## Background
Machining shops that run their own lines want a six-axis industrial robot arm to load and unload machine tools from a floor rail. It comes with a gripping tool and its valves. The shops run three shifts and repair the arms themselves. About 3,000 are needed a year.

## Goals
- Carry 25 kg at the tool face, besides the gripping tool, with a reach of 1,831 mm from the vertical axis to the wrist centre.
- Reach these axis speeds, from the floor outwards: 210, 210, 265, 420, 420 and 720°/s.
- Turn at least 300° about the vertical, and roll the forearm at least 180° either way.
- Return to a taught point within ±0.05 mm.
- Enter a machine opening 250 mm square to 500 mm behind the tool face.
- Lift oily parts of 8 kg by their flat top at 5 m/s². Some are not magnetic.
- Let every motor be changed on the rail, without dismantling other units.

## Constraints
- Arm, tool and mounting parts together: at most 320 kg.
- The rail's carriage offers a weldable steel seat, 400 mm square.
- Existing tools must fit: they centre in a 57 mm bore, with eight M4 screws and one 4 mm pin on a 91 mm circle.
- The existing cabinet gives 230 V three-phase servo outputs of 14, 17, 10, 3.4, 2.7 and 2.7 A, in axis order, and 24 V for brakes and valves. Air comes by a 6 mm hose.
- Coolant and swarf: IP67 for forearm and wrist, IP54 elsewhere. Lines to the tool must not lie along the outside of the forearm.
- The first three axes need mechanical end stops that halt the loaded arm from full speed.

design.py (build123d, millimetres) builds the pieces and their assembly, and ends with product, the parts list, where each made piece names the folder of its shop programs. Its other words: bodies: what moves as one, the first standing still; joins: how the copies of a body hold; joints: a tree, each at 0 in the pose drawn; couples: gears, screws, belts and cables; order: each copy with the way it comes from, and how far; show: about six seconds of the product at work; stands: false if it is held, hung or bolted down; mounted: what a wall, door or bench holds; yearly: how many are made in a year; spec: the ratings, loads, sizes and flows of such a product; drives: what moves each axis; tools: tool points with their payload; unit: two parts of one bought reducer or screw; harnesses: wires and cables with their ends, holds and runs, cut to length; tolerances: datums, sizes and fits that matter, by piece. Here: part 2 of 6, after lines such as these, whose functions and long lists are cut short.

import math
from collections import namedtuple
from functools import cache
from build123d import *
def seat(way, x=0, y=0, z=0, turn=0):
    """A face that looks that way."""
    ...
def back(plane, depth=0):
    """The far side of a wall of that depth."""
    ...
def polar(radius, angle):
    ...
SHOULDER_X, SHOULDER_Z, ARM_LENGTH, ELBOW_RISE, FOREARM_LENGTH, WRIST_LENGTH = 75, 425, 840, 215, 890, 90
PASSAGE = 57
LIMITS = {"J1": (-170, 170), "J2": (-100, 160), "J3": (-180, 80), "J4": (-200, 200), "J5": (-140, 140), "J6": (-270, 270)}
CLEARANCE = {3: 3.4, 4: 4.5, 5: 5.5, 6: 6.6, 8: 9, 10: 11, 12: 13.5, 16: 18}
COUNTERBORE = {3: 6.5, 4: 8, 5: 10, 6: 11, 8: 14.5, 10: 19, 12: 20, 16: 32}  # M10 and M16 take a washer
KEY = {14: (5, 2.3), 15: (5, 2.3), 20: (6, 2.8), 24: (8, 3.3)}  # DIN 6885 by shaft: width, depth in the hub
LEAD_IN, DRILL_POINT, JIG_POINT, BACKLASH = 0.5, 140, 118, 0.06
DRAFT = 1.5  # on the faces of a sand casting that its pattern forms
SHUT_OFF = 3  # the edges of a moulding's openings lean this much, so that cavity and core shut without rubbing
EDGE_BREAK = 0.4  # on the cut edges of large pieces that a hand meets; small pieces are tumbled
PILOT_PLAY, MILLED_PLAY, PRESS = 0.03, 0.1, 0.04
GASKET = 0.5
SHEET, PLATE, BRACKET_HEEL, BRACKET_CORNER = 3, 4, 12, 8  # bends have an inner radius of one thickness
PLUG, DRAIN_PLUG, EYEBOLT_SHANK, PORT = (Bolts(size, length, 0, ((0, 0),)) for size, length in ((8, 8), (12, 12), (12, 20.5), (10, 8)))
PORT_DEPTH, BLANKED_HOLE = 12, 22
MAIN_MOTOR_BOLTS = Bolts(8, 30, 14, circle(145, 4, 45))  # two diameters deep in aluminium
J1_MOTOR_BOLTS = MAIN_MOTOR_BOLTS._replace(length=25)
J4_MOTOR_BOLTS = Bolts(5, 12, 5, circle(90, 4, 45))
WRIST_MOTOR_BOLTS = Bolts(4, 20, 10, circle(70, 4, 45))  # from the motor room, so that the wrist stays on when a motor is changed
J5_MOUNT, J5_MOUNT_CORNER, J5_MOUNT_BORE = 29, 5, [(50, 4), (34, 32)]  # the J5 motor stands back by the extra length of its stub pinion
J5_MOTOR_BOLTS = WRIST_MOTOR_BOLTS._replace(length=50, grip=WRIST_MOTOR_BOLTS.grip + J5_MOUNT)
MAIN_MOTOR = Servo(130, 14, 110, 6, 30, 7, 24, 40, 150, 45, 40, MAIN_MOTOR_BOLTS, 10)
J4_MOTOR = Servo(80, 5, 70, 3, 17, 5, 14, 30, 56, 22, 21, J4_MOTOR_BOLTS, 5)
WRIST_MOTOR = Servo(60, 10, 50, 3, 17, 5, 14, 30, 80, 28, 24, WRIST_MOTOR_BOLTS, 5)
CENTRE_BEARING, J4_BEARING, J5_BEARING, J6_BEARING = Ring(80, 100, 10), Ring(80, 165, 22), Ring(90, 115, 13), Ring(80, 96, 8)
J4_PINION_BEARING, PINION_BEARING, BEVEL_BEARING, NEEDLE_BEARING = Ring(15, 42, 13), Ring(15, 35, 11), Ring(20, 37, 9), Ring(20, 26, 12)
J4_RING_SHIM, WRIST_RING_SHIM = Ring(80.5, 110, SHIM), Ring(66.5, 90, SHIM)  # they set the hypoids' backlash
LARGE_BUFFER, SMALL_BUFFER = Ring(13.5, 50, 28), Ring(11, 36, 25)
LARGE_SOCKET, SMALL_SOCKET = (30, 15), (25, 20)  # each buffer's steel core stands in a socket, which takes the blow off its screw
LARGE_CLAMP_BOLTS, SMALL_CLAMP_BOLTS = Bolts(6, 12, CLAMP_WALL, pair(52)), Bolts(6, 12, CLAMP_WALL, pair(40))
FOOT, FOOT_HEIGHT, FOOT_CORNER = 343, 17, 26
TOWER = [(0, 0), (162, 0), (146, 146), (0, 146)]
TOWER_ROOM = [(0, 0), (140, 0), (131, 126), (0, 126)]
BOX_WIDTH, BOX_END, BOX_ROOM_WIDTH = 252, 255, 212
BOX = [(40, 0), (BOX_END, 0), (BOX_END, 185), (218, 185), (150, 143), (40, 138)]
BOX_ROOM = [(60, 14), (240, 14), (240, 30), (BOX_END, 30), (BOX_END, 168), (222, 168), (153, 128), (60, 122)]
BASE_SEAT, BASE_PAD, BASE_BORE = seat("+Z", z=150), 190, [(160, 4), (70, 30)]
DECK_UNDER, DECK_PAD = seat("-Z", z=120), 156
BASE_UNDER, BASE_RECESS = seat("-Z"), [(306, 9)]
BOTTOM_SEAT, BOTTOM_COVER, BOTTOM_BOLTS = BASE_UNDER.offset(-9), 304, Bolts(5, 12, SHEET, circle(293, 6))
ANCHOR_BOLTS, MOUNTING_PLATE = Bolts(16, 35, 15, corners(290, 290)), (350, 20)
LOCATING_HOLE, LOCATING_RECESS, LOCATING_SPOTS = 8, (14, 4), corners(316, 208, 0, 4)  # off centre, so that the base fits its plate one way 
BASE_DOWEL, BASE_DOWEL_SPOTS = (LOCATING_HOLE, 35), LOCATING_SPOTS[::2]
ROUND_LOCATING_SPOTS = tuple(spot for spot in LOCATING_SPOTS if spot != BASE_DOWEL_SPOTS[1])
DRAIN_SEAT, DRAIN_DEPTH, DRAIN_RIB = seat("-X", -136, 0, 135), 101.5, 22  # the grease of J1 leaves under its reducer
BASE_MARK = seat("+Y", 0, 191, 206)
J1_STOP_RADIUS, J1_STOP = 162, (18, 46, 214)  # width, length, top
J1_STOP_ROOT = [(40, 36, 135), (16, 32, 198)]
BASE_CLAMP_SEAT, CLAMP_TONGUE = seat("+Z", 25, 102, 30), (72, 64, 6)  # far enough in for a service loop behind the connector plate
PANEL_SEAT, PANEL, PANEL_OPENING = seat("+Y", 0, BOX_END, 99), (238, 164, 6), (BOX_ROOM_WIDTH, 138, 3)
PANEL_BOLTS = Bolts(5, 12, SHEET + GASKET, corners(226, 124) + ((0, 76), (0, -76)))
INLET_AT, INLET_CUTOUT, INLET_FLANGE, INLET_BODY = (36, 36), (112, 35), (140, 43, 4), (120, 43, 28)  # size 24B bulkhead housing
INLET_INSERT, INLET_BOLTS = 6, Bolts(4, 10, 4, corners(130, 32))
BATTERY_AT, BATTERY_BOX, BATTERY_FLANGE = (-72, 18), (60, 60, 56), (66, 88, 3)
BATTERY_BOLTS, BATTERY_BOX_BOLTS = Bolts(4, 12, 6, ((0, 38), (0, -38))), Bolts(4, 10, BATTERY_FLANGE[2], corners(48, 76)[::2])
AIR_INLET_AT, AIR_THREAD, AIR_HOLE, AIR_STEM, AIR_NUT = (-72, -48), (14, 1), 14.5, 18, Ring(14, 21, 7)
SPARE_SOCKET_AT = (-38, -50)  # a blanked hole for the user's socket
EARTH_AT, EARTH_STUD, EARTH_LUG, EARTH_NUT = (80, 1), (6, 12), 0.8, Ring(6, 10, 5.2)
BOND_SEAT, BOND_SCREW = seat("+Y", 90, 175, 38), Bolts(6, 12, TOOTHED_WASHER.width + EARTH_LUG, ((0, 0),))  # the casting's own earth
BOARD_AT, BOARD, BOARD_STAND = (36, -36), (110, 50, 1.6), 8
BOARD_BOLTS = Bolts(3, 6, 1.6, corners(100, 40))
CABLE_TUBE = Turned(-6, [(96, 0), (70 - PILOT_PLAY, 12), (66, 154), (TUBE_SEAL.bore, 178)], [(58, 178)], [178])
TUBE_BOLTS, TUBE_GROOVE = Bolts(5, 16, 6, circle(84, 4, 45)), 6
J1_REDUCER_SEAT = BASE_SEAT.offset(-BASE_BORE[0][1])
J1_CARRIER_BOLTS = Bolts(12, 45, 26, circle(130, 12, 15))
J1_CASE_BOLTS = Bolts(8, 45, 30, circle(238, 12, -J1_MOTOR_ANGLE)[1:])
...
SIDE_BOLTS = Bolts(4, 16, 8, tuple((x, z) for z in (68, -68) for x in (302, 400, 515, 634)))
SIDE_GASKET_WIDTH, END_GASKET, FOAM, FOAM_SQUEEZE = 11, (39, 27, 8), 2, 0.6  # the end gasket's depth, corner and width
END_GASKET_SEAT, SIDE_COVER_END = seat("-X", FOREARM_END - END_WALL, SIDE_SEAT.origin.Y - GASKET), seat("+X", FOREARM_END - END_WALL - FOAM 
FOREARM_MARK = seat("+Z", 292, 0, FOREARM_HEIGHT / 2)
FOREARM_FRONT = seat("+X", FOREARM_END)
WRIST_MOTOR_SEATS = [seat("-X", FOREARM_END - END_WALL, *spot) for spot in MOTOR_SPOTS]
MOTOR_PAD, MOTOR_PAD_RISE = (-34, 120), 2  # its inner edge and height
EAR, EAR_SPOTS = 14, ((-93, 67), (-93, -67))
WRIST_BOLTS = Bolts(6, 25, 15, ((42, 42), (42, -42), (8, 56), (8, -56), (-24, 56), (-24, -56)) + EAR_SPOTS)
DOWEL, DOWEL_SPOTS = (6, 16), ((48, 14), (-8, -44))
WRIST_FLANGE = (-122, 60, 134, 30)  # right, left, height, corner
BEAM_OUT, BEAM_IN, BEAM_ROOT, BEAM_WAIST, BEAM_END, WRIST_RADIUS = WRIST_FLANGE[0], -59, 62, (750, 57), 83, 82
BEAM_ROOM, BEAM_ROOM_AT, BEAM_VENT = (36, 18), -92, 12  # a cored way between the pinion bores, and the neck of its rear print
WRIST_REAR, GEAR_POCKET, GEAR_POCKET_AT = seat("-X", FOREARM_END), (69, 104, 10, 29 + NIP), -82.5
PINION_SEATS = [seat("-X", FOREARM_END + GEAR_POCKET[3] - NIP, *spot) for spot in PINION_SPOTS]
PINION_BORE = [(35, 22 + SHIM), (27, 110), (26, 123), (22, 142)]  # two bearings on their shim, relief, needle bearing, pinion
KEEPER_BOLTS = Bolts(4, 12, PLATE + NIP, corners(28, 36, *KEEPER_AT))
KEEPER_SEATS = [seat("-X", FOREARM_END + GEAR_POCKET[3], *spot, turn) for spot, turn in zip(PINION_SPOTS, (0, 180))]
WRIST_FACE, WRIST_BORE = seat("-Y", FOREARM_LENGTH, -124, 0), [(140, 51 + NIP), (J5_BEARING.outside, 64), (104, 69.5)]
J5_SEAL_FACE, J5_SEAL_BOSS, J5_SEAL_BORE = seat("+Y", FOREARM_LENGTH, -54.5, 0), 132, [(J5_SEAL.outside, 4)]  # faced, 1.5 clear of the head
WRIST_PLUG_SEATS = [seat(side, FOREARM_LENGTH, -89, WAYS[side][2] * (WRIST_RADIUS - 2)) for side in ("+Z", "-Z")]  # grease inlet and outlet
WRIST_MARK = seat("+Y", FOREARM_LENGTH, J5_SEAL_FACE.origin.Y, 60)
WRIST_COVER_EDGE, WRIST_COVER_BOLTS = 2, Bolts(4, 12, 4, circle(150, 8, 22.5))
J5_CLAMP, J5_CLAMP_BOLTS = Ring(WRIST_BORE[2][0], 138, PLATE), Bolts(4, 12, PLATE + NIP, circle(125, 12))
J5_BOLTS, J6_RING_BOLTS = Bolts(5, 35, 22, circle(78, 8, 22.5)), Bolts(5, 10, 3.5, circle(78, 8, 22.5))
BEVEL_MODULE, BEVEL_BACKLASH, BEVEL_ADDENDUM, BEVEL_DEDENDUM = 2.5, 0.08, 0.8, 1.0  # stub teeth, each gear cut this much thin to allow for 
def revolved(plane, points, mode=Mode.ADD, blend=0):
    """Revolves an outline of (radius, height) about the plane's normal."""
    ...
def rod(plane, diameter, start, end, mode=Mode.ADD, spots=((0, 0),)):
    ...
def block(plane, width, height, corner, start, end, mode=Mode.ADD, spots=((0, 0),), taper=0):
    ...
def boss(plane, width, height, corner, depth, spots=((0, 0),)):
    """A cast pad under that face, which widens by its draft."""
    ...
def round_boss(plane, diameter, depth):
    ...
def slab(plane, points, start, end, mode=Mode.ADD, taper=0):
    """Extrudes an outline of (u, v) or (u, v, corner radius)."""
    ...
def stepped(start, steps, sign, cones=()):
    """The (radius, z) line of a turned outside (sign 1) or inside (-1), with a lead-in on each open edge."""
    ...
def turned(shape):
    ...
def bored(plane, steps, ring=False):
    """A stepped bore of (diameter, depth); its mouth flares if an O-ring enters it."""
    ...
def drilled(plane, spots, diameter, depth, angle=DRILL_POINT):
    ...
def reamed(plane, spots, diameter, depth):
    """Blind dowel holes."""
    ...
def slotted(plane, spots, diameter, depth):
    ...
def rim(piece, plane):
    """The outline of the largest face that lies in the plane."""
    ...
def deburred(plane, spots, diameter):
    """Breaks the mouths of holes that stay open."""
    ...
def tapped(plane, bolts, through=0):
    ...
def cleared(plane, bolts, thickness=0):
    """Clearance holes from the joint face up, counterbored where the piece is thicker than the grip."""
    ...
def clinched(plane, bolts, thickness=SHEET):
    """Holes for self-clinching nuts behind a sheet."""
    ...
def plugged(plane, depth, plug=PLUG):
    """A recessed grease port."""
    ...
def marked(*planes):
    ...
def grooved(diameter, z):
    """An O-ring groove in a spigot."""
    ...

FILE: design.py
def keyway(shaft, start, end):
    width, depth = KEY[shaft]
    block(Plane.XY, shaft / 2 + depth, width, 0, start, end, Mode.SUBTRACT, [((shaft / 2 + depth) / 2, 0)])


def keyed(shaft, start, end):
    width, depth = KEY[shaft]
    block(Plane.XY, 2 * depth - 0.4, width - PILOT_PLAY, 0, start, end, spots=[(shaft / 2, 0)])


def gap_flank(module, teeth, backlash, radii):
    """Points on one 20 degree involute flank of the tooth gap that lies on +x."""
    pitch_radius, pressure = module * teeth / 2, math.radians(20)
    points = []
    for r in radii:
        roll = math.acos(min(pitch_radius * math.cos(pressure) / r, 1))
        angle = (math.pi * module / 2 + backlash) / (2 * pitch_radius) + math.tan(roll) - roll - math.tan(pressure) + pressure
        points.append(polar(r, math.degrees(angle)))
    return points


def gap_sketch(flank, plane=Plane.XY):
    other = [(x, -y) for x, y in flank]
    with BuildSketch(plane) as gap:
        with BuildLine():
            Spline(*flank)
            Line(flank[-1], other[-1])
            Spline(*other[::-1])
            Line(other[0], flank[0])
        make_face()
    return gap.sketch


def hobbed(gear):
    """Cuts the gaps of a spur gear, with a tooth on +x."""
    radii = [gear.module * (gear.teeth / 2 + h) for h in (-1.25, -0.9, -0.6, -0.2, 0.4, 1.2)]
    gap = gap_sketch(gap_flank(gear.module, gear.teeth, BACKLASH * gear.module, radii))
    with BuildSketch(Plane.XY.offset(gear.start)) as gaps:
        with PolarLocations(0, gear.teeth, 180 / gear.teeth):
            add(gap)
    extrude(gaps.sketch, gear.end - gear.start, dir=(0, 0, 1), mode=Mode.SUBTRACT)


def bevel_cone(gear):
    """Pitch angle in radians and cone distance; the apex is the origin."""
    return math.atan2(gear.teeth, gear.mate), BEVEL_MODULE * math.hypot(gear.teeth, gear.mate) / 2


def bevel_point(gear, height, share=1.0):
    """(radius, z) of a point that many modules over the pitch cone, at that share of the cone distance."""
    angle, cone = bevel_cone(gear)
    rise = height * BEVEL_MODULE
    return share * (cone * math.sin(angle) + rise * math.cos(angle)), share * (cone * math.cos(angle) - rise * math.sin(angle))


def bevel_flank(gear):
    """(height over the pitch cone, half gap) on the back cone."""
    teeth = gear.teeth / math.cos(bevel_cone(gear)[0])
    radii = [BEVEL_MODULE * (teeth / 2 + h) for h in (-BEVEL_DEDENDUM, -0.6, -0.2, 0.4, BEVEL_ADDENDUM + 0.2)]
    return [(x - BEVEL_MODULE * teeth / 2, y) for x, y in gap_flank(BEVEL_MODULE, teeth, BEVEL_BACKLASH, radii)]


def bevel_blank(gear, shank):
    """The outside of a bevel gear's blank, from its small end to the end of its shank."""
    toe = bevel_point(gear, BEVEL_ADDENDUM, 1 - gear.face / bevel_cone(gear)[1])
    heel = bevel_point(gear, BEVEL_ADDENDUM)
    return [toe, heel, (heel[0], shank.start), (shank.outside[0][0] / 2, shank.start)] + stepped(shank.start, shank.outside, 1)[2:]


def bevelled(gear):
    """Cuts the gaps of a straight bevel gear, the first on +x."""
    angle, cone = bevel_cone(gear)
    along, up = Vector(math.sin(angle), 0, math.cos(angle)), Vector(math.cos(angle), 0, -math.sin(angle))
    with BuildPart(mode=Mode.PRIVATE) as gap:
        loft([gap_sketch([(s * x, s * y) for x, y in bevel_flank(gear)], Plane(along * cone * s, up, along)) for s in (0.7, 1.2)], ruled=True)
    with PolarLocations(0, gear.teeth):
        add(gap.part, mode=Mode.SUBTRACT)


SIDE, FRONT = seat("-Y"), seat("+X")  # outlines in (x, z), extruded toward -y; in (y, z), extruded toward +x


# ---- Base
@cache
def base_casting():
    with BuildPart() as base:
        revolved(Plane.XY, TOWER, blend=12)
        with BuildPart() as box:
            slab(FRONT, BOX, -BOX_WIDTH, BOX_WIDTH)
            block(Plane.XY, BOX_WIDTH, 3 * BOX_END, 0, 0, BOX_END, Mode.INTERSECT, taper=DRAFT)
            fillet([e for e in box.edges() if e.center().Z > 130 and 60 < e.center().Y < BOX_END - 1 and abs(e.center().X) > 1], 8)
        block(Plane.XY, FOOT, FOOT, FOOT_CORNER, 0, FOOT_HEIGHT, taper=2)
        boss(seat("+Z", 0, J1_STOP_RADIUS + 6, J1_STOP[2]), *J1_STOP[:2], 5, J1_STOP[2] - J1_STOP_ROOT[0][2])
        with BuildPart():
            for width, length, z in J1_STOP_ROOT:
                with BuildSketch(seat("+Z", 0, J1_STOP_RADIUS + 6, z)):
                    Rectangle(width, length)
            loft()
        revolved(Plane.XY, TOWER_ROOM, Mode.SUBTRACT, blend=10)
        slab(FRONT, BOX_ROOM, -BOX_ROOM_WIDTH / 2, BOX_ROOM_WIDTH / 2, Mode.SUBTRACT)
        rod(BASE_SEAT, BASE_PAD, -10, 0)
        rod(DECK_UNDER, DECK_PAD, -10, 0)
        block(BASE_CLAMP_SEAT, *CLAMP_TONGUE, -18, 0, spots=[(0, CLAMP_TONGUE[1] / 2 - 11)])
        block(BOND_SEAT, 32, 40, 8, -20, 0, spots=[(6, 10)])
        rod(DRAIN_SEAT, DRAIN_RIB, DRAIN_SEAT.origin.X + DECK_PAD / 2 - 2, 0, spots=[(0, 2)])
    return base.part


def make_base():
    with BuildPart() as base:
        add(base_casting())
        chamfer(list({*rim(base, BASE_UNDER).edges(), *rim(base, PANEL_SEAT).edges()}), EDGE_BREAK)
        bored(BASE_SEAT, BASE_BORE)
        bored(BASE_UNDER, BASE_RECESS)
        bored(DECK_UNDER, [(BASE_BORE[1][0], TUBE_GROOVE)], ring=True)
        cleared(back(J1_REDUCER_SEAT), J1_CARRIER_BOLTS)
        cleared(Plane.XY, ANCHOR_BOLTS, FOOT_HEIGHT)
        rod(Plane.XY, LOCATING_HOLE, 0, FOOT_HEIGHT, Mode.SUBTRACT, ROUND_LOCATING_SPOTS)
        deburred(Plane.XY.offset(FOOT_HEIGHT), ROUND_LOCATING_SPOTS, LOCATING_HOLE)
        slotted(Plane.XY.offset(FOOT_HEIGHT), BASE_DOWEL_SPOTS, LOCATING_HOLE, FOOT_HEIGHT)
        drilled(BASE_UNDER, [(x, -y) for x, y in LOCATING_SPOTS], *LOCATING_RECESS, JIG_POINT)
        tapped(DECK_UNDER, TUBE_BOLTS)
        tapped(BOTTOM_SEAT, BOTTOM_BOLTS)
        tapped(PANEL_SEAT, PANEL_BOLTS)
        tapped(BASE_CLAMP_SEAT, LARGE_CLAMP_BOLTS, BASE_CLAMP_SEAT.origin.Z)
        tapped(BOND_SEAT, BOND_SCREW)
        plugged(DRAIN_SEAT, DRAIN_DEPTH, DRAIN_PLUG)
        marked(BASE_MARK)
    return base.part


def make_mounting_plate():
    side, thickness = MOUNTING_PLATE
    with BuildPart() as plate:
        block(Plane.XY, side, side, FOOT_CORNER, 0, thickness)
        chamfer(plate.edges().filter_by(Plane.XY), EDGE_BREAK)
        tapped(Plane.XY.offset(thickness), ANCHOR_BOLTS, thickness)
        rod(Plane.XY, BASE_DOWEL[0], 0, thickness, Mode.SUBTRACT, BASE_DOWEL_SPOTS)
    return plate.part


def make_bottom_cover():
    with BuildPart() as cover:
        rod(Plane.XY, BOTTOM_COVER, 0, SHEET)
        cleared(Plane.XY, BOTTOM_BOLTS)
    return cover.part


def panel_threads():
    """The screws that go into the connector plate's nuts."""
    shifted = lambda bolts, at: bolts._replace(spots=[(at[0] + u, at[1] + v) for u, v in bolts.spots])
    return [shifted(INLET_BOLTS, INLET_AT), shifted(BATTERY_BOLTS, BATTERY_AT), shifted(BATTERY_BOX_BOLTS, BATTERY_AT)]


def make_connector_plate():
    with BuildPart() as plate:
        block(Plane.XY, *PANEL, 0, SHEET)
        block(Plane.XY, *INLET_CUTOUT, 2, 0, SHEET, Mode.SUBTRACT, [INLET_AT])
        block(Plane.XY, BATTERY_BOX[0] + 1, BATTERY_BOX[1] + 1, 4, 0, SHEET, Mode.SUBTRACT, [BATTERY_AT])
        rod(Plane.XY, AIR_HOLE, 0, SHEET, Mode.SUBTRACT, [AIR_INLET_AT])
        rod(Plane.XY, BLANKED_HOLE, 0, SHEET, Mode.SUBTRACT, [SPARE_SOCKET_AT])
        rod(Plane.XY, EARTH_STUD[0], 0, SHEET, Mode.SUBTRACT, [EARTH_AT])
        rod(seat("+Z", *BOARD_AT), 4.2, 0, SHEET, Mode.SUBTRACT, BOARD_BOLTS.spots)
        cleared(Plane.XY, PANEL_BOLTS)
        for bolts in panel_threads():
            clinched(Plane.XY.offset(SHEET), bolts)
    return plate.part


def make_connector_gasket():
    with BuildPart() as gasket:
        block(Plane.XY, *PANEL, 0, GASKET)
        block(Plane.XY, *PANEL_OPENING, 0, GASKET, Mode.SUBTRACT)
        cleared(Plane.XY, PANEL_BOLTS)
    return gasket.part


def make_junction_board():
    with BuildPart() as board:
        block(Plane.XY, BOARD[0], BOARD[1], 0, 0, BOARD[2])
        rod(Plane.XY, 3.2, 0, BOARD[2], Mode.SUBTRACT, BOARD_BOLTS.spots)
    return board.part


def make_cable_tube():
    with BuildPart() as tube:
        turned(CABLE_TUBE)
        grooved(BASE_BORE[1][0], TUBE_GROOVE)
        cleared(seat("-Z"), TUBE_BOLTS)
    return tube.part


# ---- Turret
def make_centre_gear():
    with BuildPart() as gear:
        turned(CENTRE_GEAR)
        cleared(Plane.XY, CENTRE_GEAR_BOLTS, CENTRE_TEETH.end)
        hobbed(CENTRE_TEETH)
    return gear.part


def keyed_gear(blank, teeth):
    with BuildPart() as gear:
        turned(blank)
        keyway(blank.inside[0][0], blank.start, blank.inside[0][1])
        hobbed(teeth)
    return gear.part


def make_j1_pinion():
    return keyed_gear(J1_PINION, J1_PINION_TEETH)


def arch(radius, heel, foot):
    """The upright's outline round J2, down to that height."""
    with BuildSketch(SIDE) as outline:
        with BuildLine():
            rear = polar(radius, 170)
            crown = ThreePointArc((SHOULDER_X + radius, SHOULDER_Z), (SHOULDER_X, SHOULDER_Z + radius), (SHOULDER_X + rear[0], SHOULDER_Z + rear[1]))
            Polyline(crown @ 1, (heel, foot), (SHOULDER_X + radius, foot), crown @ 0)
        make_face()
    return outline.sketch


@cache
def turret_casting():
    deck = TURRET_DISC[-1][1]
    with BuildPart() as turret:
        extrude(arch(UPRIGHT_RADIUS, UPRIGHT_HEEL, 220), -UPRIGHT_OUT, both=True)
        fillet(turret.faces().sort_by(Axis.Y)[0].edges().sort_by(Axis.Z)[1:], 8)
        revolved(Plane.XY.rotated((0, 0, 180)), TURRET_BOWL, Mode.INTERSECT)
        slab(FRONT, SHROUD_EDGE + [(200, 230), (200, 560)], -250, 250, Mode.SUBTRACT)
        with BuildPart(mode=Mode.SUBTRACT):
            extrude(Pos(0, UPRIGHT_IN) * arch(UPRIGHT_RADIUS - SHROUD_WALL, UPRIGHT_HEEL, deck), 300, dir=(0, 1, 0))
            revolved(Plane.XY.rotated((0, 0, 180)), [(max(r - SHROUD_WALL, 0), z) for r, z in TURRET_BOWL], Mode.INTERSECT)
        slab(Plane.XY, [(SHROUD_REAR, UPRIGHT_IN), (SHROUD_REAR, 200), (-200, 200), (-200, UPRIGHT_IN)], 200, 600, Mode.SUBTRACT)
        with BuildPart():
            revolved(Plane.XY, TURRET_DISC, blend=12)
            block(Plane.XY, 400, 100, 0, 200, 300, Mode.SUBTRACT, [(0, TURRET_FLAT - 50)])
            block(PLUG_ROOM_SEAT, *PLUG_ROOM, 0, 10, Mode.SUBTRACT, taper=-DRAFT)
        with BuildPart() as stop:
            slab(SIDE, [(*p, 8) for p in J2_STOP], 100, -STOP_FACE)
            fillet(stop.faces().sort_by(Axis.Y)[0].edges(), 6)
        waist = J1_MOTOR_SEAT.offset(TURRET_PARTING - J1_MOTOR_SEAT.origin.Z)
        for z in (J1_MOTOR_SEAT.origin.Z, TURRET_DISC[0][1] - 2):
            block(waist, J1_MOTOR_PAD, J1_MOTOR_PAD, 20, 0, z - TURRET_PARTING, taper=DRAFT)
        round_boss(TURRET_UNDER, TURRET_PAD, 10)
        round_boss(J1_BUFFER_SEAT, SMALL_BUFFER.outside + 4, 24)
        round_boss(TURRET_TOP, TURRET_BOSS, 20)
        rod(J2_PAD, ADAPTER.outside[1][0], -12, 0)
        rod(J2_WALL, J2_RECESS, J2_WALL.origin.Y - J2_RECESS_FLOOR, 45, Mode.SUBTRACT)
        rod(J2_WALL, J2_WALL_PAD, -10, 0)
        rod(J2_WALL, J2_RELIEF[0], -J2_RELIEF[1], 0, Mode.SUBTRACT)
        boss(EYEBOLT_SEATS[0], 72, 34, 12, 20, [(-10, 0)])
        boss(EYEBOLT_SEATS[1], EYEBOLT_PAD, 50, 16, EYEBOLT_SEATS[1].origin.Z - TURRET_PARTING, [(0, 7)])
        round_boss(EYEBOLT_SEATS[2], EYEBOLT_PAD - 4, EYEBOLT_SEATS[2].origin.Z - TURRET_PARTING)
        boss(BLANK_SEATS[0], 56, 16, 6, 20)
        block(STOP_NOTCH_SEAT, *STOP_NOTCH, -12, 0, Mode.SUBTRACT)
        for face in (BRACKET_SEAT, COVER_BRACKET_SEAT):
            boss(face, 68, 24, 8, face.origin.Z - TURRET_PARTING)
        boss(DECK_CLAMP_SEAT, 58, 22, 8, 20)
    return turret.part


def make_turret():
    with BuildPart() as turret:
        add(turret_casting())
        for face in (TURRET_UNDER, J1_MOTOR_SEAT, J2_PAD):
            chamfer(rim(turret, face).edges(), EDGE_BREAK)
        bored(TURRET_UNDER, TURRET_BORE, ring=True)
        bored(J1_MOTOR_SEAT, J1_MOTOR_BORE, ring=True)
        bored(J2_WALL, J2_WALL_BORE)
        bored(J2_PAD, J2_PAD_BORE, ring=True)
        bored(J1_BUFFER_SEAT, [SMALL_SOCKET])
        tapped(TURRET_UNDER, J1_CASE_BOLTS)
        tapped(J1_SOCKET_FLOOR, J1_BUFFER_BOLT)
        tapped(J1_MOTOR_SEAT, J1_MOTOR_BOLTS)
        tapped(J2_PAD, ADAPTER_BOLTS)
        tapped(BRACKET_SEAT, BRACKET_BOLTS)
        tapped(DECK_CLAMP_SEAT, SMALL_CLAMP_BOLTS)
        tapped(COVER_BRACKET_SEAT, BRACKET_BOLTS)
        for face in TURRET_PLUG_SEATS:
            plugged(face, PORT_DEPTH)
        tapped(EYEBOLT_SEATS[0], EYEBOLT_SHANK, EYEBOLT_BOSS)
        for face in EYEBOLT_SEATS[1:]:
            tapped(face, EYEBOLT_SHANK)
        for face in BLANK_SEATS:
            tapped(face, BLANK_BOLTS)
        marked(*TURRET_MARKS)
        tapped(COVER_SEAT, COVER_BOLTS, SHROUD_WALL)
        cleared(back(J2_REDUCER_SEAT), J2_CARRIER_BOLTS, J2_PAD_BORE[-1][1])
        rod(TURRET_UNDER, FIXTURE_HOLE, -60, 0, Mode.SUBTRACT, [(x, -y) for x, y in DISC_FIXTURE_SPOTS])
        rod(J2_PAD, FIXTURE_HOLE, -30, 0, Mode.SUBTRACT, WALL_FIXTURE_SPOTS)
    return turret.part


def make_motor_adapter():
    top = ADAPTER.outside[-1][1]
    with BuildPart() as adapter:
        turned(ADAPTER)
        bored(Plane.XY.offset(top), J3_MOTOR_BORE[:1], ring=True)
        grooved(J2_PAD_BORE[0][0], ADAPTER_GROOVE)
        plugged(ADAPTER_PLUG_SEAT, ADAPTER_PLUG_DEPTH)
        drilled(GREASE_WAY_SEAT, [(0, 0)], GREASE_WAY, PORT_HEIGHT - ADAPTER.start)
        cleared(Plane.XY, ADAPTER_BOLTS, top)
        tapped(Plane.XY.offset(top), MAIN_MOTOR_BOLTS, top)
    return adapter.part


@cache
def shoulder_dome(wall=0):
    """The shoulder cover's outside, or with a wall its inside; it widens to the rear by its draft."""
    width, height = COVER_SIDES[1] - COVER_SIDES[0], 2 * (COVER_TOP - COVER_BOTTOM)
    with BuildPart() as dome:
        face = seat("-X", COVER_FRONT - wall, sum(COVER_SIDES) / 2, COVER_BOTTOM)
        block(face, width - 2 * wall, height - 2 * wall, 0, 0, 300, taper=-COVER_DRAFT)
        fillet([e for e in dome.edges() if abs((e % 0.5).X) > 0.9], COVER_CORNER - wall)
        fillet(dome.faces().sort_by(Axis.X)[-1].edges(), COVER_EDGE - wall)
        cheek = Plane((COVER_FRONT, COVER_CHEEK + wall, 0), z_dir=(*polar(1, 90 + COVER_DRAFT), 0))
        split(bisect_by=cheek)
        fillet(dome.faces().filter_by(cheek)[0].edges().sort_by(Axis.X)[1:], 18 - wall)
    return dome.part


@cache
def shoulder_cover_reliefs():
    """The arch over the upright and the room under the far side; both widen to the rear."""
    rise, crown = math.tan(math.radians(SHUT_OFF)), SHOULDER_Z + UPRIGHT_RADIUS + 2
    front, low = COVER_FRONT - 2, COVER_BOTTOM - 40
    with BuildPart() as reliefs:
        slab(SIDE, [(COVER_REAR, low), (front, low), (front, crown - (front - SHOULDER_X) * rise, UPRIGHT_RADIUS + 1), (COVER_REAR, crown + (SHOULDER_X - COVER_REAR) * rise)], -UPRIGHT_IN - 10, 150)
        slab(SIDE, [(COVER_REAR, low), (COVER_SKIRT, low), (COVER_SKIRT, COVER_BOTTOM), (COVER_REAR, COVER_BOTTOM + (COVER_SKIRT - COVER_REAR) * rise)], -COVER_SIDES[1] - 50, 50 - COVER_SIDES[1])
    return reliefs.part


@cache
def shoulder_cover_bounds():
    """The room that the cover's rim encloses: the seam on the shroud, the lower edge and the open rear."""
    with BuildPart() as bounds:
        slab(FRONT, COVER_SEAM + [(290, COVER_SEAM[-1][1]), (290, COVER_BOTTOM)], COVER_REAR, COVER_FRONT + 40)
        add(shoulder_cover_reliefs(), mode=Mode.SUBTRACT)
    return bounds.part


@cache
def shoulder_moulding():
    with BuildPart() as cover:
        add(shoulder_dome())
        add(shoulder_dome(COVER_WALL), mode=Mode.SUBTRACT)
        add(shoulder_cover_bounds(), mode=Mode.INTERSECT)
        rod(COVER_SEAT, BUSH_HOLE, 0, COVER_WALL, Mode.SUBTRACT, COVER_BOLTS.spots)
    return cover.part


def make_shoulder_cover():
    with BuildPart() as cover:
        add(shoulder_moulding())
        rod(COVER_SIDE_SEAT, BUSH_HOLE, -1, COVER_WALL + 1, Mode.SUBTRACT, COVER_SIDE_BOLTS.spots)
    return cover.part


def angle_bracket(width, foot, height, leg_seat, leg_bolts, thickness=SHEET, ear=False):
    """A bent bracket: its foot lies on z = 0 round the screws, its leg stands at y = foot."""
    with BuildPart() as bracket:
        slab(FRONT, [(-BRACKET_HEEL, 0), (foot + thickness, 0, 2 * thickness), (foot + thickness, height), (foot, height), (foot, thickness, thickness), (-BRACKET_HEEL, thickness)], -width / 2, width / 2)
        fillet(bracket.edges().filter_by(Axis.Y).group_by(Axis.Z)[-1], BRACKET_CORNER)
        if ear:
            block(seat("+Y", STAY_EAR_AT, foot, height + STAY_EAR_RISE - STAY_EAR[1] / 2), *STAY_EAR, BRACKET_CORNER, 0, thickness)
        cleared(Plane.XY, BRACKET_BOLTS._replace(grip=thickness))
        clinched(leg_seat, leg_bolts, thickness)
    return bracket.part


def make_cover_bracket():
    return angle_bracket(*COVER_BRACKET, COVER_LEG_SEAT, COVER_SIDE_BOLTS, PLATE, ear=True)


TURRET_CLAMP_SEAT = seat("+Y", 0, TURRET_BRACKET[1] + SHEET, 50)
SHELF_CLAMP_SEAT = seat("+Y", 24, SHELF_BRACKET[1] + SHEET, ELBOW_RISE - SHELF.origin.Z, 90)


def make_turret_bracket():
    return angle_bracket(*TURRET_BRACKET, TURRET_CLAMP_SEAT, LARGE_CLAMP_BOLTS)


# ---- Lower arm
def arm_outline(inset):
    """Both hubs, joined by the back's and the front's tangent arcs."""
    def centre(to_hub, to_top):
        z = (to_hub ** 2 - to_top ** 2 + ARM_LENGTH ** 2) / (2 * ARM_LENGTH)
        return Vector(math.sqrt(to_hub ** 2 - z ** 2), z)

    hub, top = Vector(0, 0), Vector(0, ARM_LENGTH)
    rear, front = centre(BACK_RADIUS - HUB_RADIUS, BACK_RADIUS - TOP_RADIUS), centre(FRONT_RADIUS + HUB_RADIUS, FRONT_RADIUS + TOP_RADIUS)
    with BuildSketch(SIDE) as outline:
        with BuildLine():
            arcs = [ThreePointArc(*[c + (p - c).normalized() * r for p in (hub, top / 2, top)]) for c, r in ((rear, BACK_RADIUS - inset), (front, FRONT_RADIUS + inset))]
            ThreePointArc(arcs[0] @ 0, (0, inset - HUB_RADIUS), arcs[1] @ 0)
            ThreePointArc(arcs[0] @ 1, (0, ARM_LENGTH + TOP_RADIUS - inset), arcs[1] @ 1)
        make_face()
    return outline.sketch


def beyond_arc(points, shift, far):
    """Cuts away all that lies between an arc of (y, z) and y = far."""
    with BuildSketch(FRONT) as waste:
        with BuildLine():
            arc = ThreePointArc(*[(y + shift, z) for y, z in points])
            Polyline(arc @ 1, (far, points[-1][1]), (far, points[0][1]), arc @ 0)
        make_face()
    extrude(waste.sketch, 300, both=True, mode=Mode.SUBTRACT)


@cache
def arm_blank(wall=0):
    """The arm's outline under its bowed and rounded outer face."""
    with BuildPart() as blank:
        extrude(arm_outline(wall), 300, dir=(0, -1, 0))
        beyond_arc(OUTER_FACE, wall, -400)
        fillet(min(blank.faces(), key=lambda f: f.normal_at().Y).edges(), ARM_OUTER_EDGE - wall)
    return blank.part

@cache
def arm_room():
    with BuildPart() as room:
        add(arm_blank(ARM_WALL))
        beyond_arc(INNER_FACE, -ARM_WALL, 100)
        for (face, steps), radius, depth in zip(ARM_HUBS, (HUB_RADIUS, TOP_RADIUS), (ARM_J2_BLOCK, ARM_J3_BLOCK)):
            rod(face, 2 * radius, -depth, 60, Mode.SUBTRACT)
            rod(face, steps[2][0] + 2 * WINDOW_RIM, -steps[3][1], 0, Mode.SUBTRACT)
        for face in ARM_PLUG_SEATS:
            rod(face, POST, 1 - ARM_PLUG_DEPTH, 0, Mode.SUBTRACT)
        for floor, diameter in ARM_RECESSES:
            rod(floor, diameter + 2 * ARM_WALL, -ARM_WALL, 20, Mode.SUBTRACT)
        rod(BUFFER_SEAT, LARGE_SOCKET[0] + 16, -45, 0, Mode.SUBTRACT)
    return room.part


@cache
def arm_skin():
    with BuildPart() as arm:
        add(arm_blank())
        beyond_arc(INNER_FACE, 0, 100)
        fillet(max(arm.faces(), key=lambda f: f.normal_at().Y).edges(), ARM_INNER_EDGE)
        for face, radius in ((ARM_J2, HUB_RADIUS), (ARM_J3, TOP_RADIUS)):
            block(face, 500, 400, 0, -3, 100, Mode.SUBTRACT)
            rod(face, 2 * radius - 2, -36, 0)
        with BuildSketch(BUFFER_SEAT):
            SlotCenterPoint(((BUFFER_PAD[0] - BUFFER_SEAT.origin.X) / 2, (BUFFER_SEAT.origin.Z - BUFFER_PAD[1]) / 2), (0, 0), 54)
        extrude(amount=-14)
        block(J3_STOP_SEAT, *J3_STOP, 0, -80, taper=-J3_STOP_DRAFT)
        for face in ARM_PADS:
            block(face, 24, 76, 8, -30, 0)
        for face in ARM_DRAIN_SEATS:
            rod(face, DRAIN_PAD, -12, 2.5)
        block(RIM_PAD_SEAT, *RIM_PAD, -8, 0)
        for face in ARM_CLAMP_SEATS:
            rod(face, POST, -50, 0, spots=POST_BOLTS.spots)
        for floor, diameter in ARM_RECESSES:
            revolved(floor, [(0, 0), (diameter / 2 - 1, 0), (diameter / 2 + 1, 20), (0, 20)], Mode.SUBTRACT)
    return arm.part


@cache
def arm_casting():
    with BuildPart() as arm:
        add(arm_skin())
        add(arm_room(), mode=Mode.SUBTRACT)
    return arm.part


def make_lower_arm():
    with BuildPart() as arm:
        add(arm_casting())
        bored(ARM_J2, ARM_J2_BORE, ring=True)
        bored(ARM_J3, ARM_J3_BORE, ring=True)
        bored(BUFFER_SEAT, [LARGE_SOCKET])
        tapped(ARM_J2, J2_CASE_BOLTS)
        tapped(ARM_J3, J3_CASE_BOLTS)
        tapped(J2_SOCKET_FLOOR, J2_BUFFER_BOLT)
        marked(*ARM_MARKS)
        for face in ARM_PADS:
            tapped(face, ARM_PAD_HOLES)
            deburred(face, ARM_PAD_HOLES.spots, ARM_PAD_HOLES.size)
        for face in ARM_CLAMP_SEATS:
            tapped(face, POST_BOLTS)
        for face in ARM_PLUG_SEATS:
            plugged(face, ARM_PLUG_DEPTH)
        for face in ARM_DRAIN_SEATS:
            plugged(face, ARM_DRAIN_DEPTH)
    return arm.part


def make_clamp_plate():
    with BuildPart() as plate:
        block(Plane.XY, *CLAMP_PLATE, 10, 0, SHEET, spots=[(-CLAMP_OVERHANG, 0)])
        cleared(Plane.XY, POST_BOLTS)
        clinched(seat("+Z", -CLAMP_OVERHANG, 0, SHEET), LARGE_CLAMP_BOLTS)
    return plate.part


# ---- Elbow
J4_AXIS = seat("+X", z=ELBOW_RISE)


def stop_pad(side, limit):
    """A wedge whose face lies on the drafted flank of the arm's lug."""
    lug = Rot(0, -limit - side * OVERRUN, 0) * Pos(0, 0, -ARM_LENGTH) * J3_STOP_SEAT.location
    flank = Plane(lug * Pos(side * J3_STOP[0] / 2) * Rot(0, -side * J3_STOP_DRAFT, 0))
    slab(flank, [(side * u, v) for u, v in STOP_PAD], *STOP_PAD_SPAN)


@cache
def cage_blank():
    with BuildPart() as cage:
        with BuildPart(mode=Mode.PRIVATE) as half:
            slab(Plane.XY, CAGE, 0, CAGE_LEFT, taper=DRAFT)
        add(half.part, rotation=(90, 0, 0))
        mirror(about=SIDE)
        split(bisect_by=seat("+Y", y=CAGE_RIGHT))
        fillet([e for f in cage.faces().filter_by(Axis.Y) for e in f.edges()], 8)
    return cage.part


@cache
def elbow_casting():
    with BuildPart() as elbow:
        add(cage_blank())
        with BuildPart():
            revolved(J4_AXIS, DRUM, blend=6)
            block(seat("+Y", 180, DRUM_FLAT, ELBOW_RISE), 200, 200, 0, 0, 40, Mode.SUBTRACT)
        with BuildPart():
            for z, x, length, half in FAIRING:
                with BuildSketch(seat("+Z", x, -half / 2, z, 180)) as section:
                    Trapezoid(length + 4, half, 90 - 2 * DRAFT)
                    fillet(section.vertices(), 12)
            loft()
        boss(J4_PAD, J4_CASE[0] + 4, J4_CASE[1] + 4, J4_CASE[2], 50, [J4_CASE_AT])
        rod(ELBOW_REAR, ELBOW_REAR_PAD, -10, 0)
        rod(ELBOW_FRONT, ELBOW_FRONT_PAD, -10, 0)
        block(SHELF, 150, 100, 8, -8, 0, spots=[(3, 2)])
        block(SHELF, *SHELF_LIP, -8, 0, spots=[SHELF_LIP_AT])
        block(HATCH_SEAT, *HATCH, 8, -8, 0)
        block(NECK_SEAT, *NECK_COVER, 8, -8, 0)
        boss(NECK_CLAMP_SEAT, 58, 22, 8, 8)
        for side, limit in zip((-1, 1), LIMITS["J3"]):
            stop_pad(side, limit)
        with BuildPart(mode=Mode.SUBTRACT):
            revolved(J4_AXIS, DRUM_ROOM, blend=5)
            block(seat("+Y", 180, DRUM_FLAT - 12, ELBOW_RISE), 200, 200, 0, 0, 40, Mode.SUBTRACT)
        slab(SIDE, NECK_ROOM, 12 - CAGE_LEFT, -12 - CAGE_RIGHT, Mode.SUBTRACT)
        rod(ELBOW_CORE_SEAT, BLANKED_HOLE, -14, 0, Mode.SUBTRACT)
        block(HATCH_SEAT, *HATCH_OPENING, 10, -30, 0, Mode.SUBTRACT)
        rod(NECK_SEAT, NECK_OPENING, -30, 0, Mode.SUBTRACT)
        block(seat("+Y"), CAGE_POCKET, CAGE_POCKET, 32, CAGE_FLOOR, CAGE_LEFT, Mode.SUBTRACT)
        block(FRONT, WINDOW_WIDTH, 200, 10, -100, -40, Mode.SUBTRACT, [(WINDOW_Y, WINDOW_TOP - 100)])
        block(Plane.XY, 200, WINDOW_WIDTH, 10, -100, -40, Mode.SUBTRACT, [(WINDOW_FRONT - 100, WINDOW_Y)])
        block(J3_MOTOR_SEAT, MAIN_MOTOR.side, MAIN_MOTOR.side, 20, -8, 0)
    return elbow.part


def make_elbow():
    with BuildPart() as elbow:
        add(elbow_casting())
        bored(J3_WALL, J3_WALL_BORE)
        bored(J3_MOTOR_SEAT, J3_MOTOR_BORE, ring=True)
        bored(ELBOW_REAR, ELBOW_REAR_BORE, ring=True)
        bored(ELBOW_FRONT, ELBOW_FRONT_BORE)
        bored(J4_PAD, J4_PAD_BORE)
        cleared(back(J3_REDUCER_SEAT), J3_CARRIER_BOLTS, J3_MOTOR_BORE[-1][1])
        tapped(J3_MOTOR_SEAT, MAIN_MOTOR_BOLTS)
        tapped(ELBOW_REAR, ELBOW_COVER_BOLTS)
        tapped(J4_BEARING_SEAT, J4_BEARING_BOLTS)
        tapped(J4_PAD, J4_CASE_BOLTS)
        tapped(SHELF, VALVE_BOLTS)
        tapped(SHELF_BRACKET_SEAT, BRACKET_BOLTS, 15)
        tapped(HATCH_SEAT, HATCH_BOLTS)
        tapped(NECK_SEAT, NECK_BOLTS)
        tapped(NECK_CLAMP_SEAT, SMALL_CLAMP_BOLTS)
        tapped(J3_WALL, ELBOW_SIDE_HOLES, ELBOW_SIDE_HOLES.length)
        deburred(J3_WALL, ELBOW_SIDE_HOLES.spots, ELBOW_SIDE_HOLES.size)
        plugged(ELBOW_PLUG_SEAT, PORT_DEPTH)
        for face in J3_PLUG_SEATS:
            plugged(face, J3_PLUG_DEPTH)
            drilled(face.offset(-J3_PLUG_DEPTH), [(0, 0)], GREASE_WAY, J3_WAY_LENGTH, JIG_POINT)
        marked(*ELBOW_MARKS)
        rod(SIDE, FIXTURE_HOLE, -CAGE_LEFT, -CAGE_RIGHT, Mode.SUBTRACT, ELBOW_FIXTURE_SPOTS)
    return elbow.part


def make_elbow_cover():
    with BuildPart() as cover:
        turned(ELBOW_COVER)
        grooved(ELBOW_REAR_BORE[0][0], ELBOW_COVER_GROOVE)
        cleared(Plane.XY, ELBOW_COVER_BOLTS)
        tapped(COVER_PLUG_SEAT, PLUG, COVER_PLUG_SEAT.origin.Z - ELBOW_COVER.start)
    return cover.part


HATCH_CLAMP_SEAT = seat("+Z", 0, -8, SHEET, 30)


def make_elbow_plate():
    with BuildPart() as plate:
        block(Plane.XY, *HATCH, 8, 0, SHEET)
        cleared(Plane.XY, HATCH_BOLTS)
        clinched(HATCH_CLAMP_SEAT, LARGE_CLAMP_BOLTS)
    return plate.part


def make_neck_cover():
    with BuildPart() as cover:
        block(Plane.XY, *NECK_COVER, 8, 0, SHEET)
        cleared(Plane.XY, NECK_BOLTS)
    return cover.part


def make_elbow_bracket():
    return angle_bracket(*SHELF_BRACKET, SHELF_CLAMP_SEAT, SMALL_CLAMP_BOLTS)


def make_j4_spindle():
    with BuildPart() as spindle:
        turned(SPINDLE)
        cleared(seat("-Z"), FOREARM_BOLTS)
    return spindle.part


def make_j4_seal_track():
    with BuildPart() as track:
        turned(J4_TRACK)
        cleared(Plane.XY, FOREARM_BOLTS)
    return track.part


def make_j4_seal_ring():
    with BuildPart() as ring:
        turned(J4_SEAL_RING)
        cleared(Plane.XY.offset(-J4_BEARING.width), J4_BEARING_BOLTS, J4_BEARING.width + J4_SEAL_RING.outside[0][1])
    return ring.part


def ring_shim(size, bolts):
    with BuildPart() as shim:
        add(make_ring(size))
        rod(Plane.XY, CLEARANCE[bolts.size + 1], 0, size.width, Mode.SUBTRACT, bolts.spots)
    return shim.part


def make_j4_ring_shim():
    return ring_shim(J4_RING_SHIM, FOREARM_BOLTS)


def make_wrist_ring_shim():
    return ring_shim(WRIST_RING_SHIM, J5_BOLTS)


def make_liner_tube():
    with BuildPart() as tube:
        turned(LINER)
    return tube.part


J4_FLOOR = seat("+Z", z=J4_CASE_HEIGHT - J4_POCKET[3])
J4_NOSE_FACE, J4_UPPER_BORE, J4_LOWER_BORE = seat("-Z", z=-J4_NOSE), [J4_PINION_BEARING[1:], (36, 18)], [J4_PINION_BEARING[1:]]


@cache
def j4_housing_casting():
    with BuildPart() as housing:
        block(Plane.XY, *J4_CASE, 0, J4_CASE_HEIGHT, spots=[J4_CASE_AT], taper=1.5)
        block(J4_FLOOR, *J4_POCKET[:3], 0, J4_POCKET[3], Mode.SUBTRACT, [J4_CASE_AT], -1.5)
        rod(Plane.XY, J4_PAD_BORE[0][0] - MILLED_PLAY, -J4_NOSE, 0)
    return housing.part


def make_j4_housing():
    with BuildPart() as housing:
        add(j4_housing_casting())
        chamfer(housing.edges().sort_by(Axis.Z)[0], LEAD_IN)
        bored(J4_FLOOR, J4_UPPER_BORE)
        bored(J4_NOSE_FACE, J4_LOWER_BORE)
        reamed(Plane.XY.offset(J4_CASE_HEIGHT), J4_DOWEL_SPOTS, J4_DOWEL[0], J4_DOWEL[1] / 2)
        cleared(Plane.XY, J4_CASE_BOLTS)
    return housing.part


def make_j4_motor_plate():
    motor_seat = seat("+Z", *J4_MOTOR_AT, J4_PLATE)
    with BuildPart() as plate:
        block(Plane.XY, *J4_CASE, 0, J4_PLATE, spots=[J4_CASE_AT])
        bored(motor_seat, [(J4_MOTOR.spigot, J4_PLATE)])
        tapped(motor_seat, J4_MOTOR_BOLTS, J4_PLATE)
        rod(Plane.XY, J4_DOWEL[0], 0, J4_PLATE, Mode.SUBTRACT, J4_DOWEL_SPOTS)
        cleared(Plane.XY, J4_CASE_BOLTS)
    return plate.part


SPACER_TOP = J4_CASE_HEIGHT + J4_PLATE + J4_MOTOR.flange + SPACER.width


@cache
def j4_cup(wall=0):
    with BuildPart() as cup:
        with BuildSketch(seat("+Z", 0, J4_CASE_AT[1] - J4_MOTOR_AT[1], -wall)) as plan:
            Rectangle(J4_COVER[0] - 2 * wall, J4_COVER[1] - 2 * wall)
            chamfer(plan.vertices(), J4_COVER[2] - 0.6 * wall)
        extrude(amount=SPACER_TOP + J4_COVER_WALL, taper=1.5)
        chamfer(cup.faces().sort_by(Axis.Z)[-1].edges(), J4_COVER_EDGE - 0.6 * wall)
        if wall:
            fillet(cup.edges() - cup.edges().group_by(Axis.Z)[0], wall / 2)
    return cup.part


@cache
def j4_cover_slot():
    """The opening for the motor's plugs."""
    half, top = J4_COVER_SLOT / 2, SPACER_TOP + J4_COVER_WALL + 1
    mouth = half + (top + 1) * math.tan(math.radians(SHUT_OFF))
    with BuildPart() as slot:
        slab(FRONT, [(-mouth, -1), (mouth, -1), (half, top), (-half, top)], -J4_COVER[0], -J4_MOTOR.side / 2 + 2)
    return slot.part


def make_j4_motor_cover():
    with BuildPart() as cover:
        add(j4_cup())
        add(j4_cup(J4_COVER_WALL), mode=Mode.SUBTRACT)
        add(j4_cover_slot(), mode=Mode.SUBTRACT)
        cleared(Plane.XY.offset(SPACER_TOP), J4_COVER_BOLTS)
    return cover.part


def make_spur_pinion():
    return keyed_gear(SPUR_PINION, PINION_TEETH)


def make_stub_pinion():
    """Its teeth are too few to go over the motor's shaft, and stand beyond its end."""
    (tip, neck_end), (_, end) = STUB_PINION.outside
    with BuildPart() as pinion:
        turned(STUB_PINION)
        bored(STUB_SEAT, [STUB_BORE])
        rod(Plane.XY, CLEARANCE[STUB_SCREW.size], STUB_PINION.start, end, Mode.SUBTRACT)
        revolved(Plane.XY, [(STUB_NECK / 2, STUB_TEETH.end), (tip, STUB_TEETH.end), (tip, neck_end), (STUB_NECK / 2, neck_end)], Mode.SUBTRACT)
        drilled(STUB_RELIEF_SEAT, [(0, 0)], STUB_RELIEF, STUB_RELIEF, JIG_POINT)
        keyway(WRIST_MOTOR.shaft, STUB_RELIEF_SEAT.origin.Z, end)
        hobbed(STUB_TEETH)
    return pinion.part


def spur_wheel(axis):
    return keyed_gear(SPUR_WHEELS[axis], SPUR_PAIRS[axis][1])


def make_j4_wheel():
    return spur_wheel("J4")


def make_j5_wheel():
    return spur_wheel("J5")


def make_spur_wheel():
    return spur_wheel("J6")


# ---- Forearm
def trough(right, left, half, corner, right_corner=0):
    return [(right, half, right_corner), (right, -half, right_corner), (left, -half, corner), (left, half, corner)]


@cache
def forearm_casting():
    side, half, wall_at = SIDE_SEAT.origin.Y, FOREARM_HEIGHT / 2, FOREARM_END - END_WALL + MOTOR_PAD_RISE
    thin, thick, knee = half - FOREARM_WALL, half - HAUNCH_WALL, wall_at - HAUNCH_LENGTH
    haunch = [(knee - HAUNCH_TAPER, thin, 0), (knee, thick, 0), (wall_at, thick, HAUNCH_BLEND), (wall_at, thick - HAUNCH_BLEND - 1, 0), (wall_at + 1, thin, 0)]
    with BuildPart() as forearm:
        slab(FRONT, trough(side, FOREARM_LEFT, half, FOREARM_CORNER), FOREARM_REAR, wall_at)
        fillet(forearm.faces().sort_by(Axis.X)[0].edges().sort_by(Axis.Y)[1:], 8)
        slab(FRONT, trough(FOREARM_RIGHT, FOREARM_LEFT, half, FOREARM_CORNER, 30), wall_at, FOREARM_END)
        slab(FRONT, trough(side, FOREARM_LEFT - FOREARM_WALL, half - FOREARM_WALL, FOREARM_CORNER - FOREARM_WALL), FOREARM_REAR + 14, wall_at, Mode.SUBTRACT)
        block(SIDE_SEAT, 14, 10, 4, -22, 0, spots=SIDE_BOLTS.spots)
        slab(FRONT, trough(FOREARM_RIGHT, side, half, 0, 30), FOREARM_END - END_WALL, wall_at)
        slab(FRONT, trough(side, MOTOR_PAD[0], MOTOR_PAD[1] / 2, 0), FOREARM_END - END_WALL, wall_at)
        for sign in (1, -1):
            slab(SIDE_SEAT, [(x, sign * z, blend) for x, z, blend in haunch], -HAUNCH_WIDTH, 0)
        rod(FOREARM_ROOT, ROOT_PAD, -10, 0)
        rod(FOREARM_ROOT, J4_BEARING.bore - PILOT_PLAY, 0, ROOT_SPIGOT)
    return forearm.part


def cover_seat_edges(forearm):
    """The outer edges of the side cover's seat."""
    return rim(forearm, SIDE_SEAT).edges().filter_by(lambda e: abs(e.center().Z) > FOREARM_HEIGHT / 2 - 1 or e.center().X < FOREARM_REAR + FOREARM_WALL)


def make_forearm():
    with BuildPart() as forearm:
        add(forearm_casting())
        chamfer(rim(forearm, FOREARM_FRONT).edges() + cover_seat_edges(forearm), EDGE_BREAK)
        chamfer(forearm.edges().sort_by(Axis.X)[0], LEAD_IN)
        bored(FOREARM_ROOT.offset(ROOT_SPIGOT), ROOT_BORE)
        bored(FOREARM_FRONT, [(PIPE_HOLE, END_WALL)])
        for face in WRIST_MOTOR_SEATS:
            bored(back(face, END_WALL), [(WRIST_MOTOR.spigot, END_WALL)])
            tapped(face, WRIST_MOTOR_BOLTS, END_WALL)
        rod(FOREARM_FRONT, DOWEL[0], -END_WALL, 0, Mode.SUBTRACT, DOWEL_SPOTS)
        tapped(FOREARM_ROOT, FOREARM_BOLTS)
        tapped(FOREARM_FRONT, WRIST_BOLTS, END_WALL)
        tapped(SIDE_SEAT, SIDE_BOLTS)
        marked(FOREARM_MARK)
    return forearm.part


def make_through_pipe():
    with BuildPart() as pipe:
        add(make_ring(PIPE))
        rod(OUTLET_SEAT, OUTLET.outside, -OUTLET.width, OUTLET.width, Mode.SUBTRACT)
    return pipe.part


def make_outlet_sleeve():
    with BuildPart() as sleeve:  # its inner end is cut parallel to the pipe's axis
        rod(Plane.XY, OUTLET.outside, -OUTLET.width, OUTLET.width)
        rod(Plane.XY, OUTLET.bore, -OUTLET.width, OUTLET.width, Mode.SUBTRACT)
        split(bisect_by=Plane.YZ.rotated((0, -OUTLET_SLANT, 0)))
    return sleeve.part


def make_j5_motor_mount():
    with BuildPart() as mount:
        block(Plane.XY, WRIST_MOTOR.side, WRIST_MOTOR.side, J5_MOUNT_CORNER, 0, J5_MOUNT)
        rod(Plane.XY, WRIST_MOTOR.spigot - MILLED_PLAY, -WRIST_MOTOR.pilot, 0)
        chamfer(mount.edges().sort_by(Axis.Z)[0], LEAD_IN)
        bored(Plane.XY.offset(J5_MOUNT), J5_MOUNT_BORE)
        cleared(Plane.XY, J5_MOTOR_BOLTS)
    return mount.part


@cache
def side_cover_dish(wall=0):
    rear, front = FOREARM_REAR + wall, FOREARM_END
    with BuildPart() as dish:
        block(SIDE_SEAT, front - rear, FOREARM_HEIGHT - 2 * wall, 0, 0, SIDE_COVER_DEPTH - wall, spots=[((rear + front) / 2, 0)], taper=2)
        fillet(dish.faces().sort_by(Axis.Y)[0].edges().filter_by(Axis.X), SIDE_COVER_EDGE - wall)
        fillet(dish.faces().sort_by(Axis.X)[0].edges().sort_by(Axis.Y)[:-1], 14 - wall)
        split(bisect_by=SIDE_COVER_END, keep=Keep.BOTTOM)
    return dish.part


@cache
def side_cover_room():
    """The cover's inside, open toward the end wall, less its screw bosses."""
    with BuildPart() as room:
        add(side_cover_dish(SIDE_COVER_WALL))
        extrude(room.faces().sort_by(Axis.X)[-1], 5, dir=(1, 0, 0))
        block(SIDE_SEAT, 13, 20, 6, 0, SIDE_COVER_DEPTH, Mode.SUBTRACT, [(x, z + math.copysign(4.5, z)) for x, z in SIDE_BOLTS.spots], taper=-1.5)
    return room.part


@cache
def side_cover_holes():
    head = COUNTERBORE[SIDE_BOLTS.size]
    with BuildPart() as holes:
        block(SIDE_SEAT, head, 2 * head, head / 2 - 0.1, SIDE_BOLTS.grip, SIDE_COVER_DEPTH, spots=[(x, z + math.copysign(head / 2, z)) for x, z in SIDE_BOLTS.spots], taper=-2)
    return holes.part


def make_side_cover():
    with BuildPart() as cover:
        add(side_cover_dish())
        add(side_cover_room(), mode=Mode.SUBTRACT)
        add(side_cover_holes(), mode=Mode.SUBTRACT)
        cleared(SIDE_SEAT, SIDE_BOLTS)
    return cover.part


def side_gasket_outline():
    front, outer, inner = FOREARM_END - END_WALL, FOREARM_HEIGHT / 2, FOREARM_HEIGHT / 2 - SIDE_GASKET_WIDTH
    upper = [(FOREARM_REAR + SIDE_GASKET_WIDTH, inner, 4), (front, inner), (front, outer), (FOREARM_REAR, outer)]
    return upper + [(x, -z, *corner) for x, z, *corner in upper[::-1]]


def make_side_gasket():
    with BuildPart() as gasket:
        slab(Plane.XY, side_gasket_outline(), 0, GASKET)
        cleared(Plane.XY, SIDE_BOLTS)
    return gasket.part


def end_gasket_outline():
    depth, corner, width = END_GASKET
    return trough(0, -depth, FOREARM_HEIGHT / 2, corner)[1:] + [(0, FOREARM_HEIGHT / 2), (0, FOREARM_HEIGHT / 2 - width)] + trough(0, width - depth, FOREARM_HEIGHT / 2 - width, corner - width)[:0:-1]


def make_end_gasket():
    with BuildPart() as gasket:
        slab(Plane.XY, end_gasket_outline(), 0, FOAM)
    return gasket.part


# ---- Wrist
@cache
def wrist_housing_casting():
    right, left, height, corner = WRIST_FLANGE
    with BuildPart() as housing:
        with BuildSketch(SIDE.offset(-BEAM_ROOM_AT)) as outline:
            with BuildLine():
                x, z = polar(BEAM_END, 110)
                flank = ThreePointArc((FOREARM_END + 2, BEAM_ROOT), BEAM_WAIST, (FOREARM_LENGTH + x, z))
                ThreePointArc(flank @ 1, (FOREARM_LENGTH + BEAM_END, 0), (FOREARM_LENGTH + x, -z))
                mirror(flank, Plane.XZ)
                Line(flank @ 0, (FOREARM_END + 2, -BEAM_ROOT))
            make_face()
        for side in (BEAM_OUT, BEAM_IN):
            extrude(outline.sketch, BEAM_ROOM_AT - side, dir=(0, -1, 0), taper=DRAFT)
        fillet([e for f in housing.faces().filter_by(Axis.Y) for e in f.edges() if e.center().X > FOREARM_END + 10], 14)
        round_boss(WRIST_FACE, 2 * WRIST_RADIUS, 20)
        round_boss(J5_SEAL_FACE, J5_SEAL_BOSS, 6)
        slab(FRONT, trough(right, left, height / 2, corner, 18), FOREARM_END, FOREARM_END + WRIST_BOLTS.grip)
        rod(FOREARM_FRONT, EAR, 0, WRIST_BOLTS.grip, spots=EAR_SPOTS)
        with BuildPart():
            slab(Plane.XY, [(FOREARM_END + 2, -75), (770, -75), (770, BEAM_IN - 1), (700, -47, 60), (FOREARM_END + 2, -47)], -60, 60)
            block(seat("+Y", 700, -75), 138, 105, 0, 0, 30, Mode.INTERSECT, taper=DRAFT)
        block(FOREARM_FRONT, 44, GEAR_POCKET[1] + 10, 15, 2, GEAR_POCKET[3] + 6, spots=[(-64, 0)])  # the wall round the spur gears
        block(FRONT, *BEAM_ROOM, 8, FOREARM_END + 40, FOREARM_LENGTH, Mode.SUBTRACT, [(BEAM_ROOM_AT, 0)])
        rod(FRONT, BEAM_VENT, FOREARM_END + 20, FOREARM_END + 40, Mode.SUBTRACT, [(BEAM_ROOM_AT, 0)])
    return housing.part


J5_CLAMP_SEAT = WRIST_FACE.offset(-WRIST_BORE[0][1])

def make_wrist_housing():
    with BuildPart() as housing:
        add(wrist_housing_casting())
        bored(WRIST_FACE, WRIST_BORE)
        bored(J5_SEAL_FACE, J5_SEAL_BORE)
        bored(WRIST_REAR, [(PASSAGE, WRIST_BOLTS.grip)])
        block(WRIST_REAR, *GEAR_POCKET[:3], -GEAR_POCKET[3], 0, Mode.SUBTRACT, [(GEAR_POCKET_AT, 0)])
        for face in PINION_SEATS:
            bored(face, PINION_BORE)
        cleared(FOREARM_FRONT, WRIST_BOLTS)
        rod(FOREARM_FRONT, DOWEL[0], 0, WRIST_BOLTS.grip, Mode.SUBTRACT, DOWEL_SPOTS)
        for face in KEEPER_SEATS:
            tapped(face, KEEPER_BOLTS)
        tapped(WRIST_FACE, WRIST_COVER_BOLTS)
        tapped(J5_CLAMP_SEAT, J5_CLAMP_BOLTS)
        marked(WRIST_MARK)
        for face in WRIST_PLUG_SEATS:
            plugged(face, PORT_DEPTH)
    return housing.part
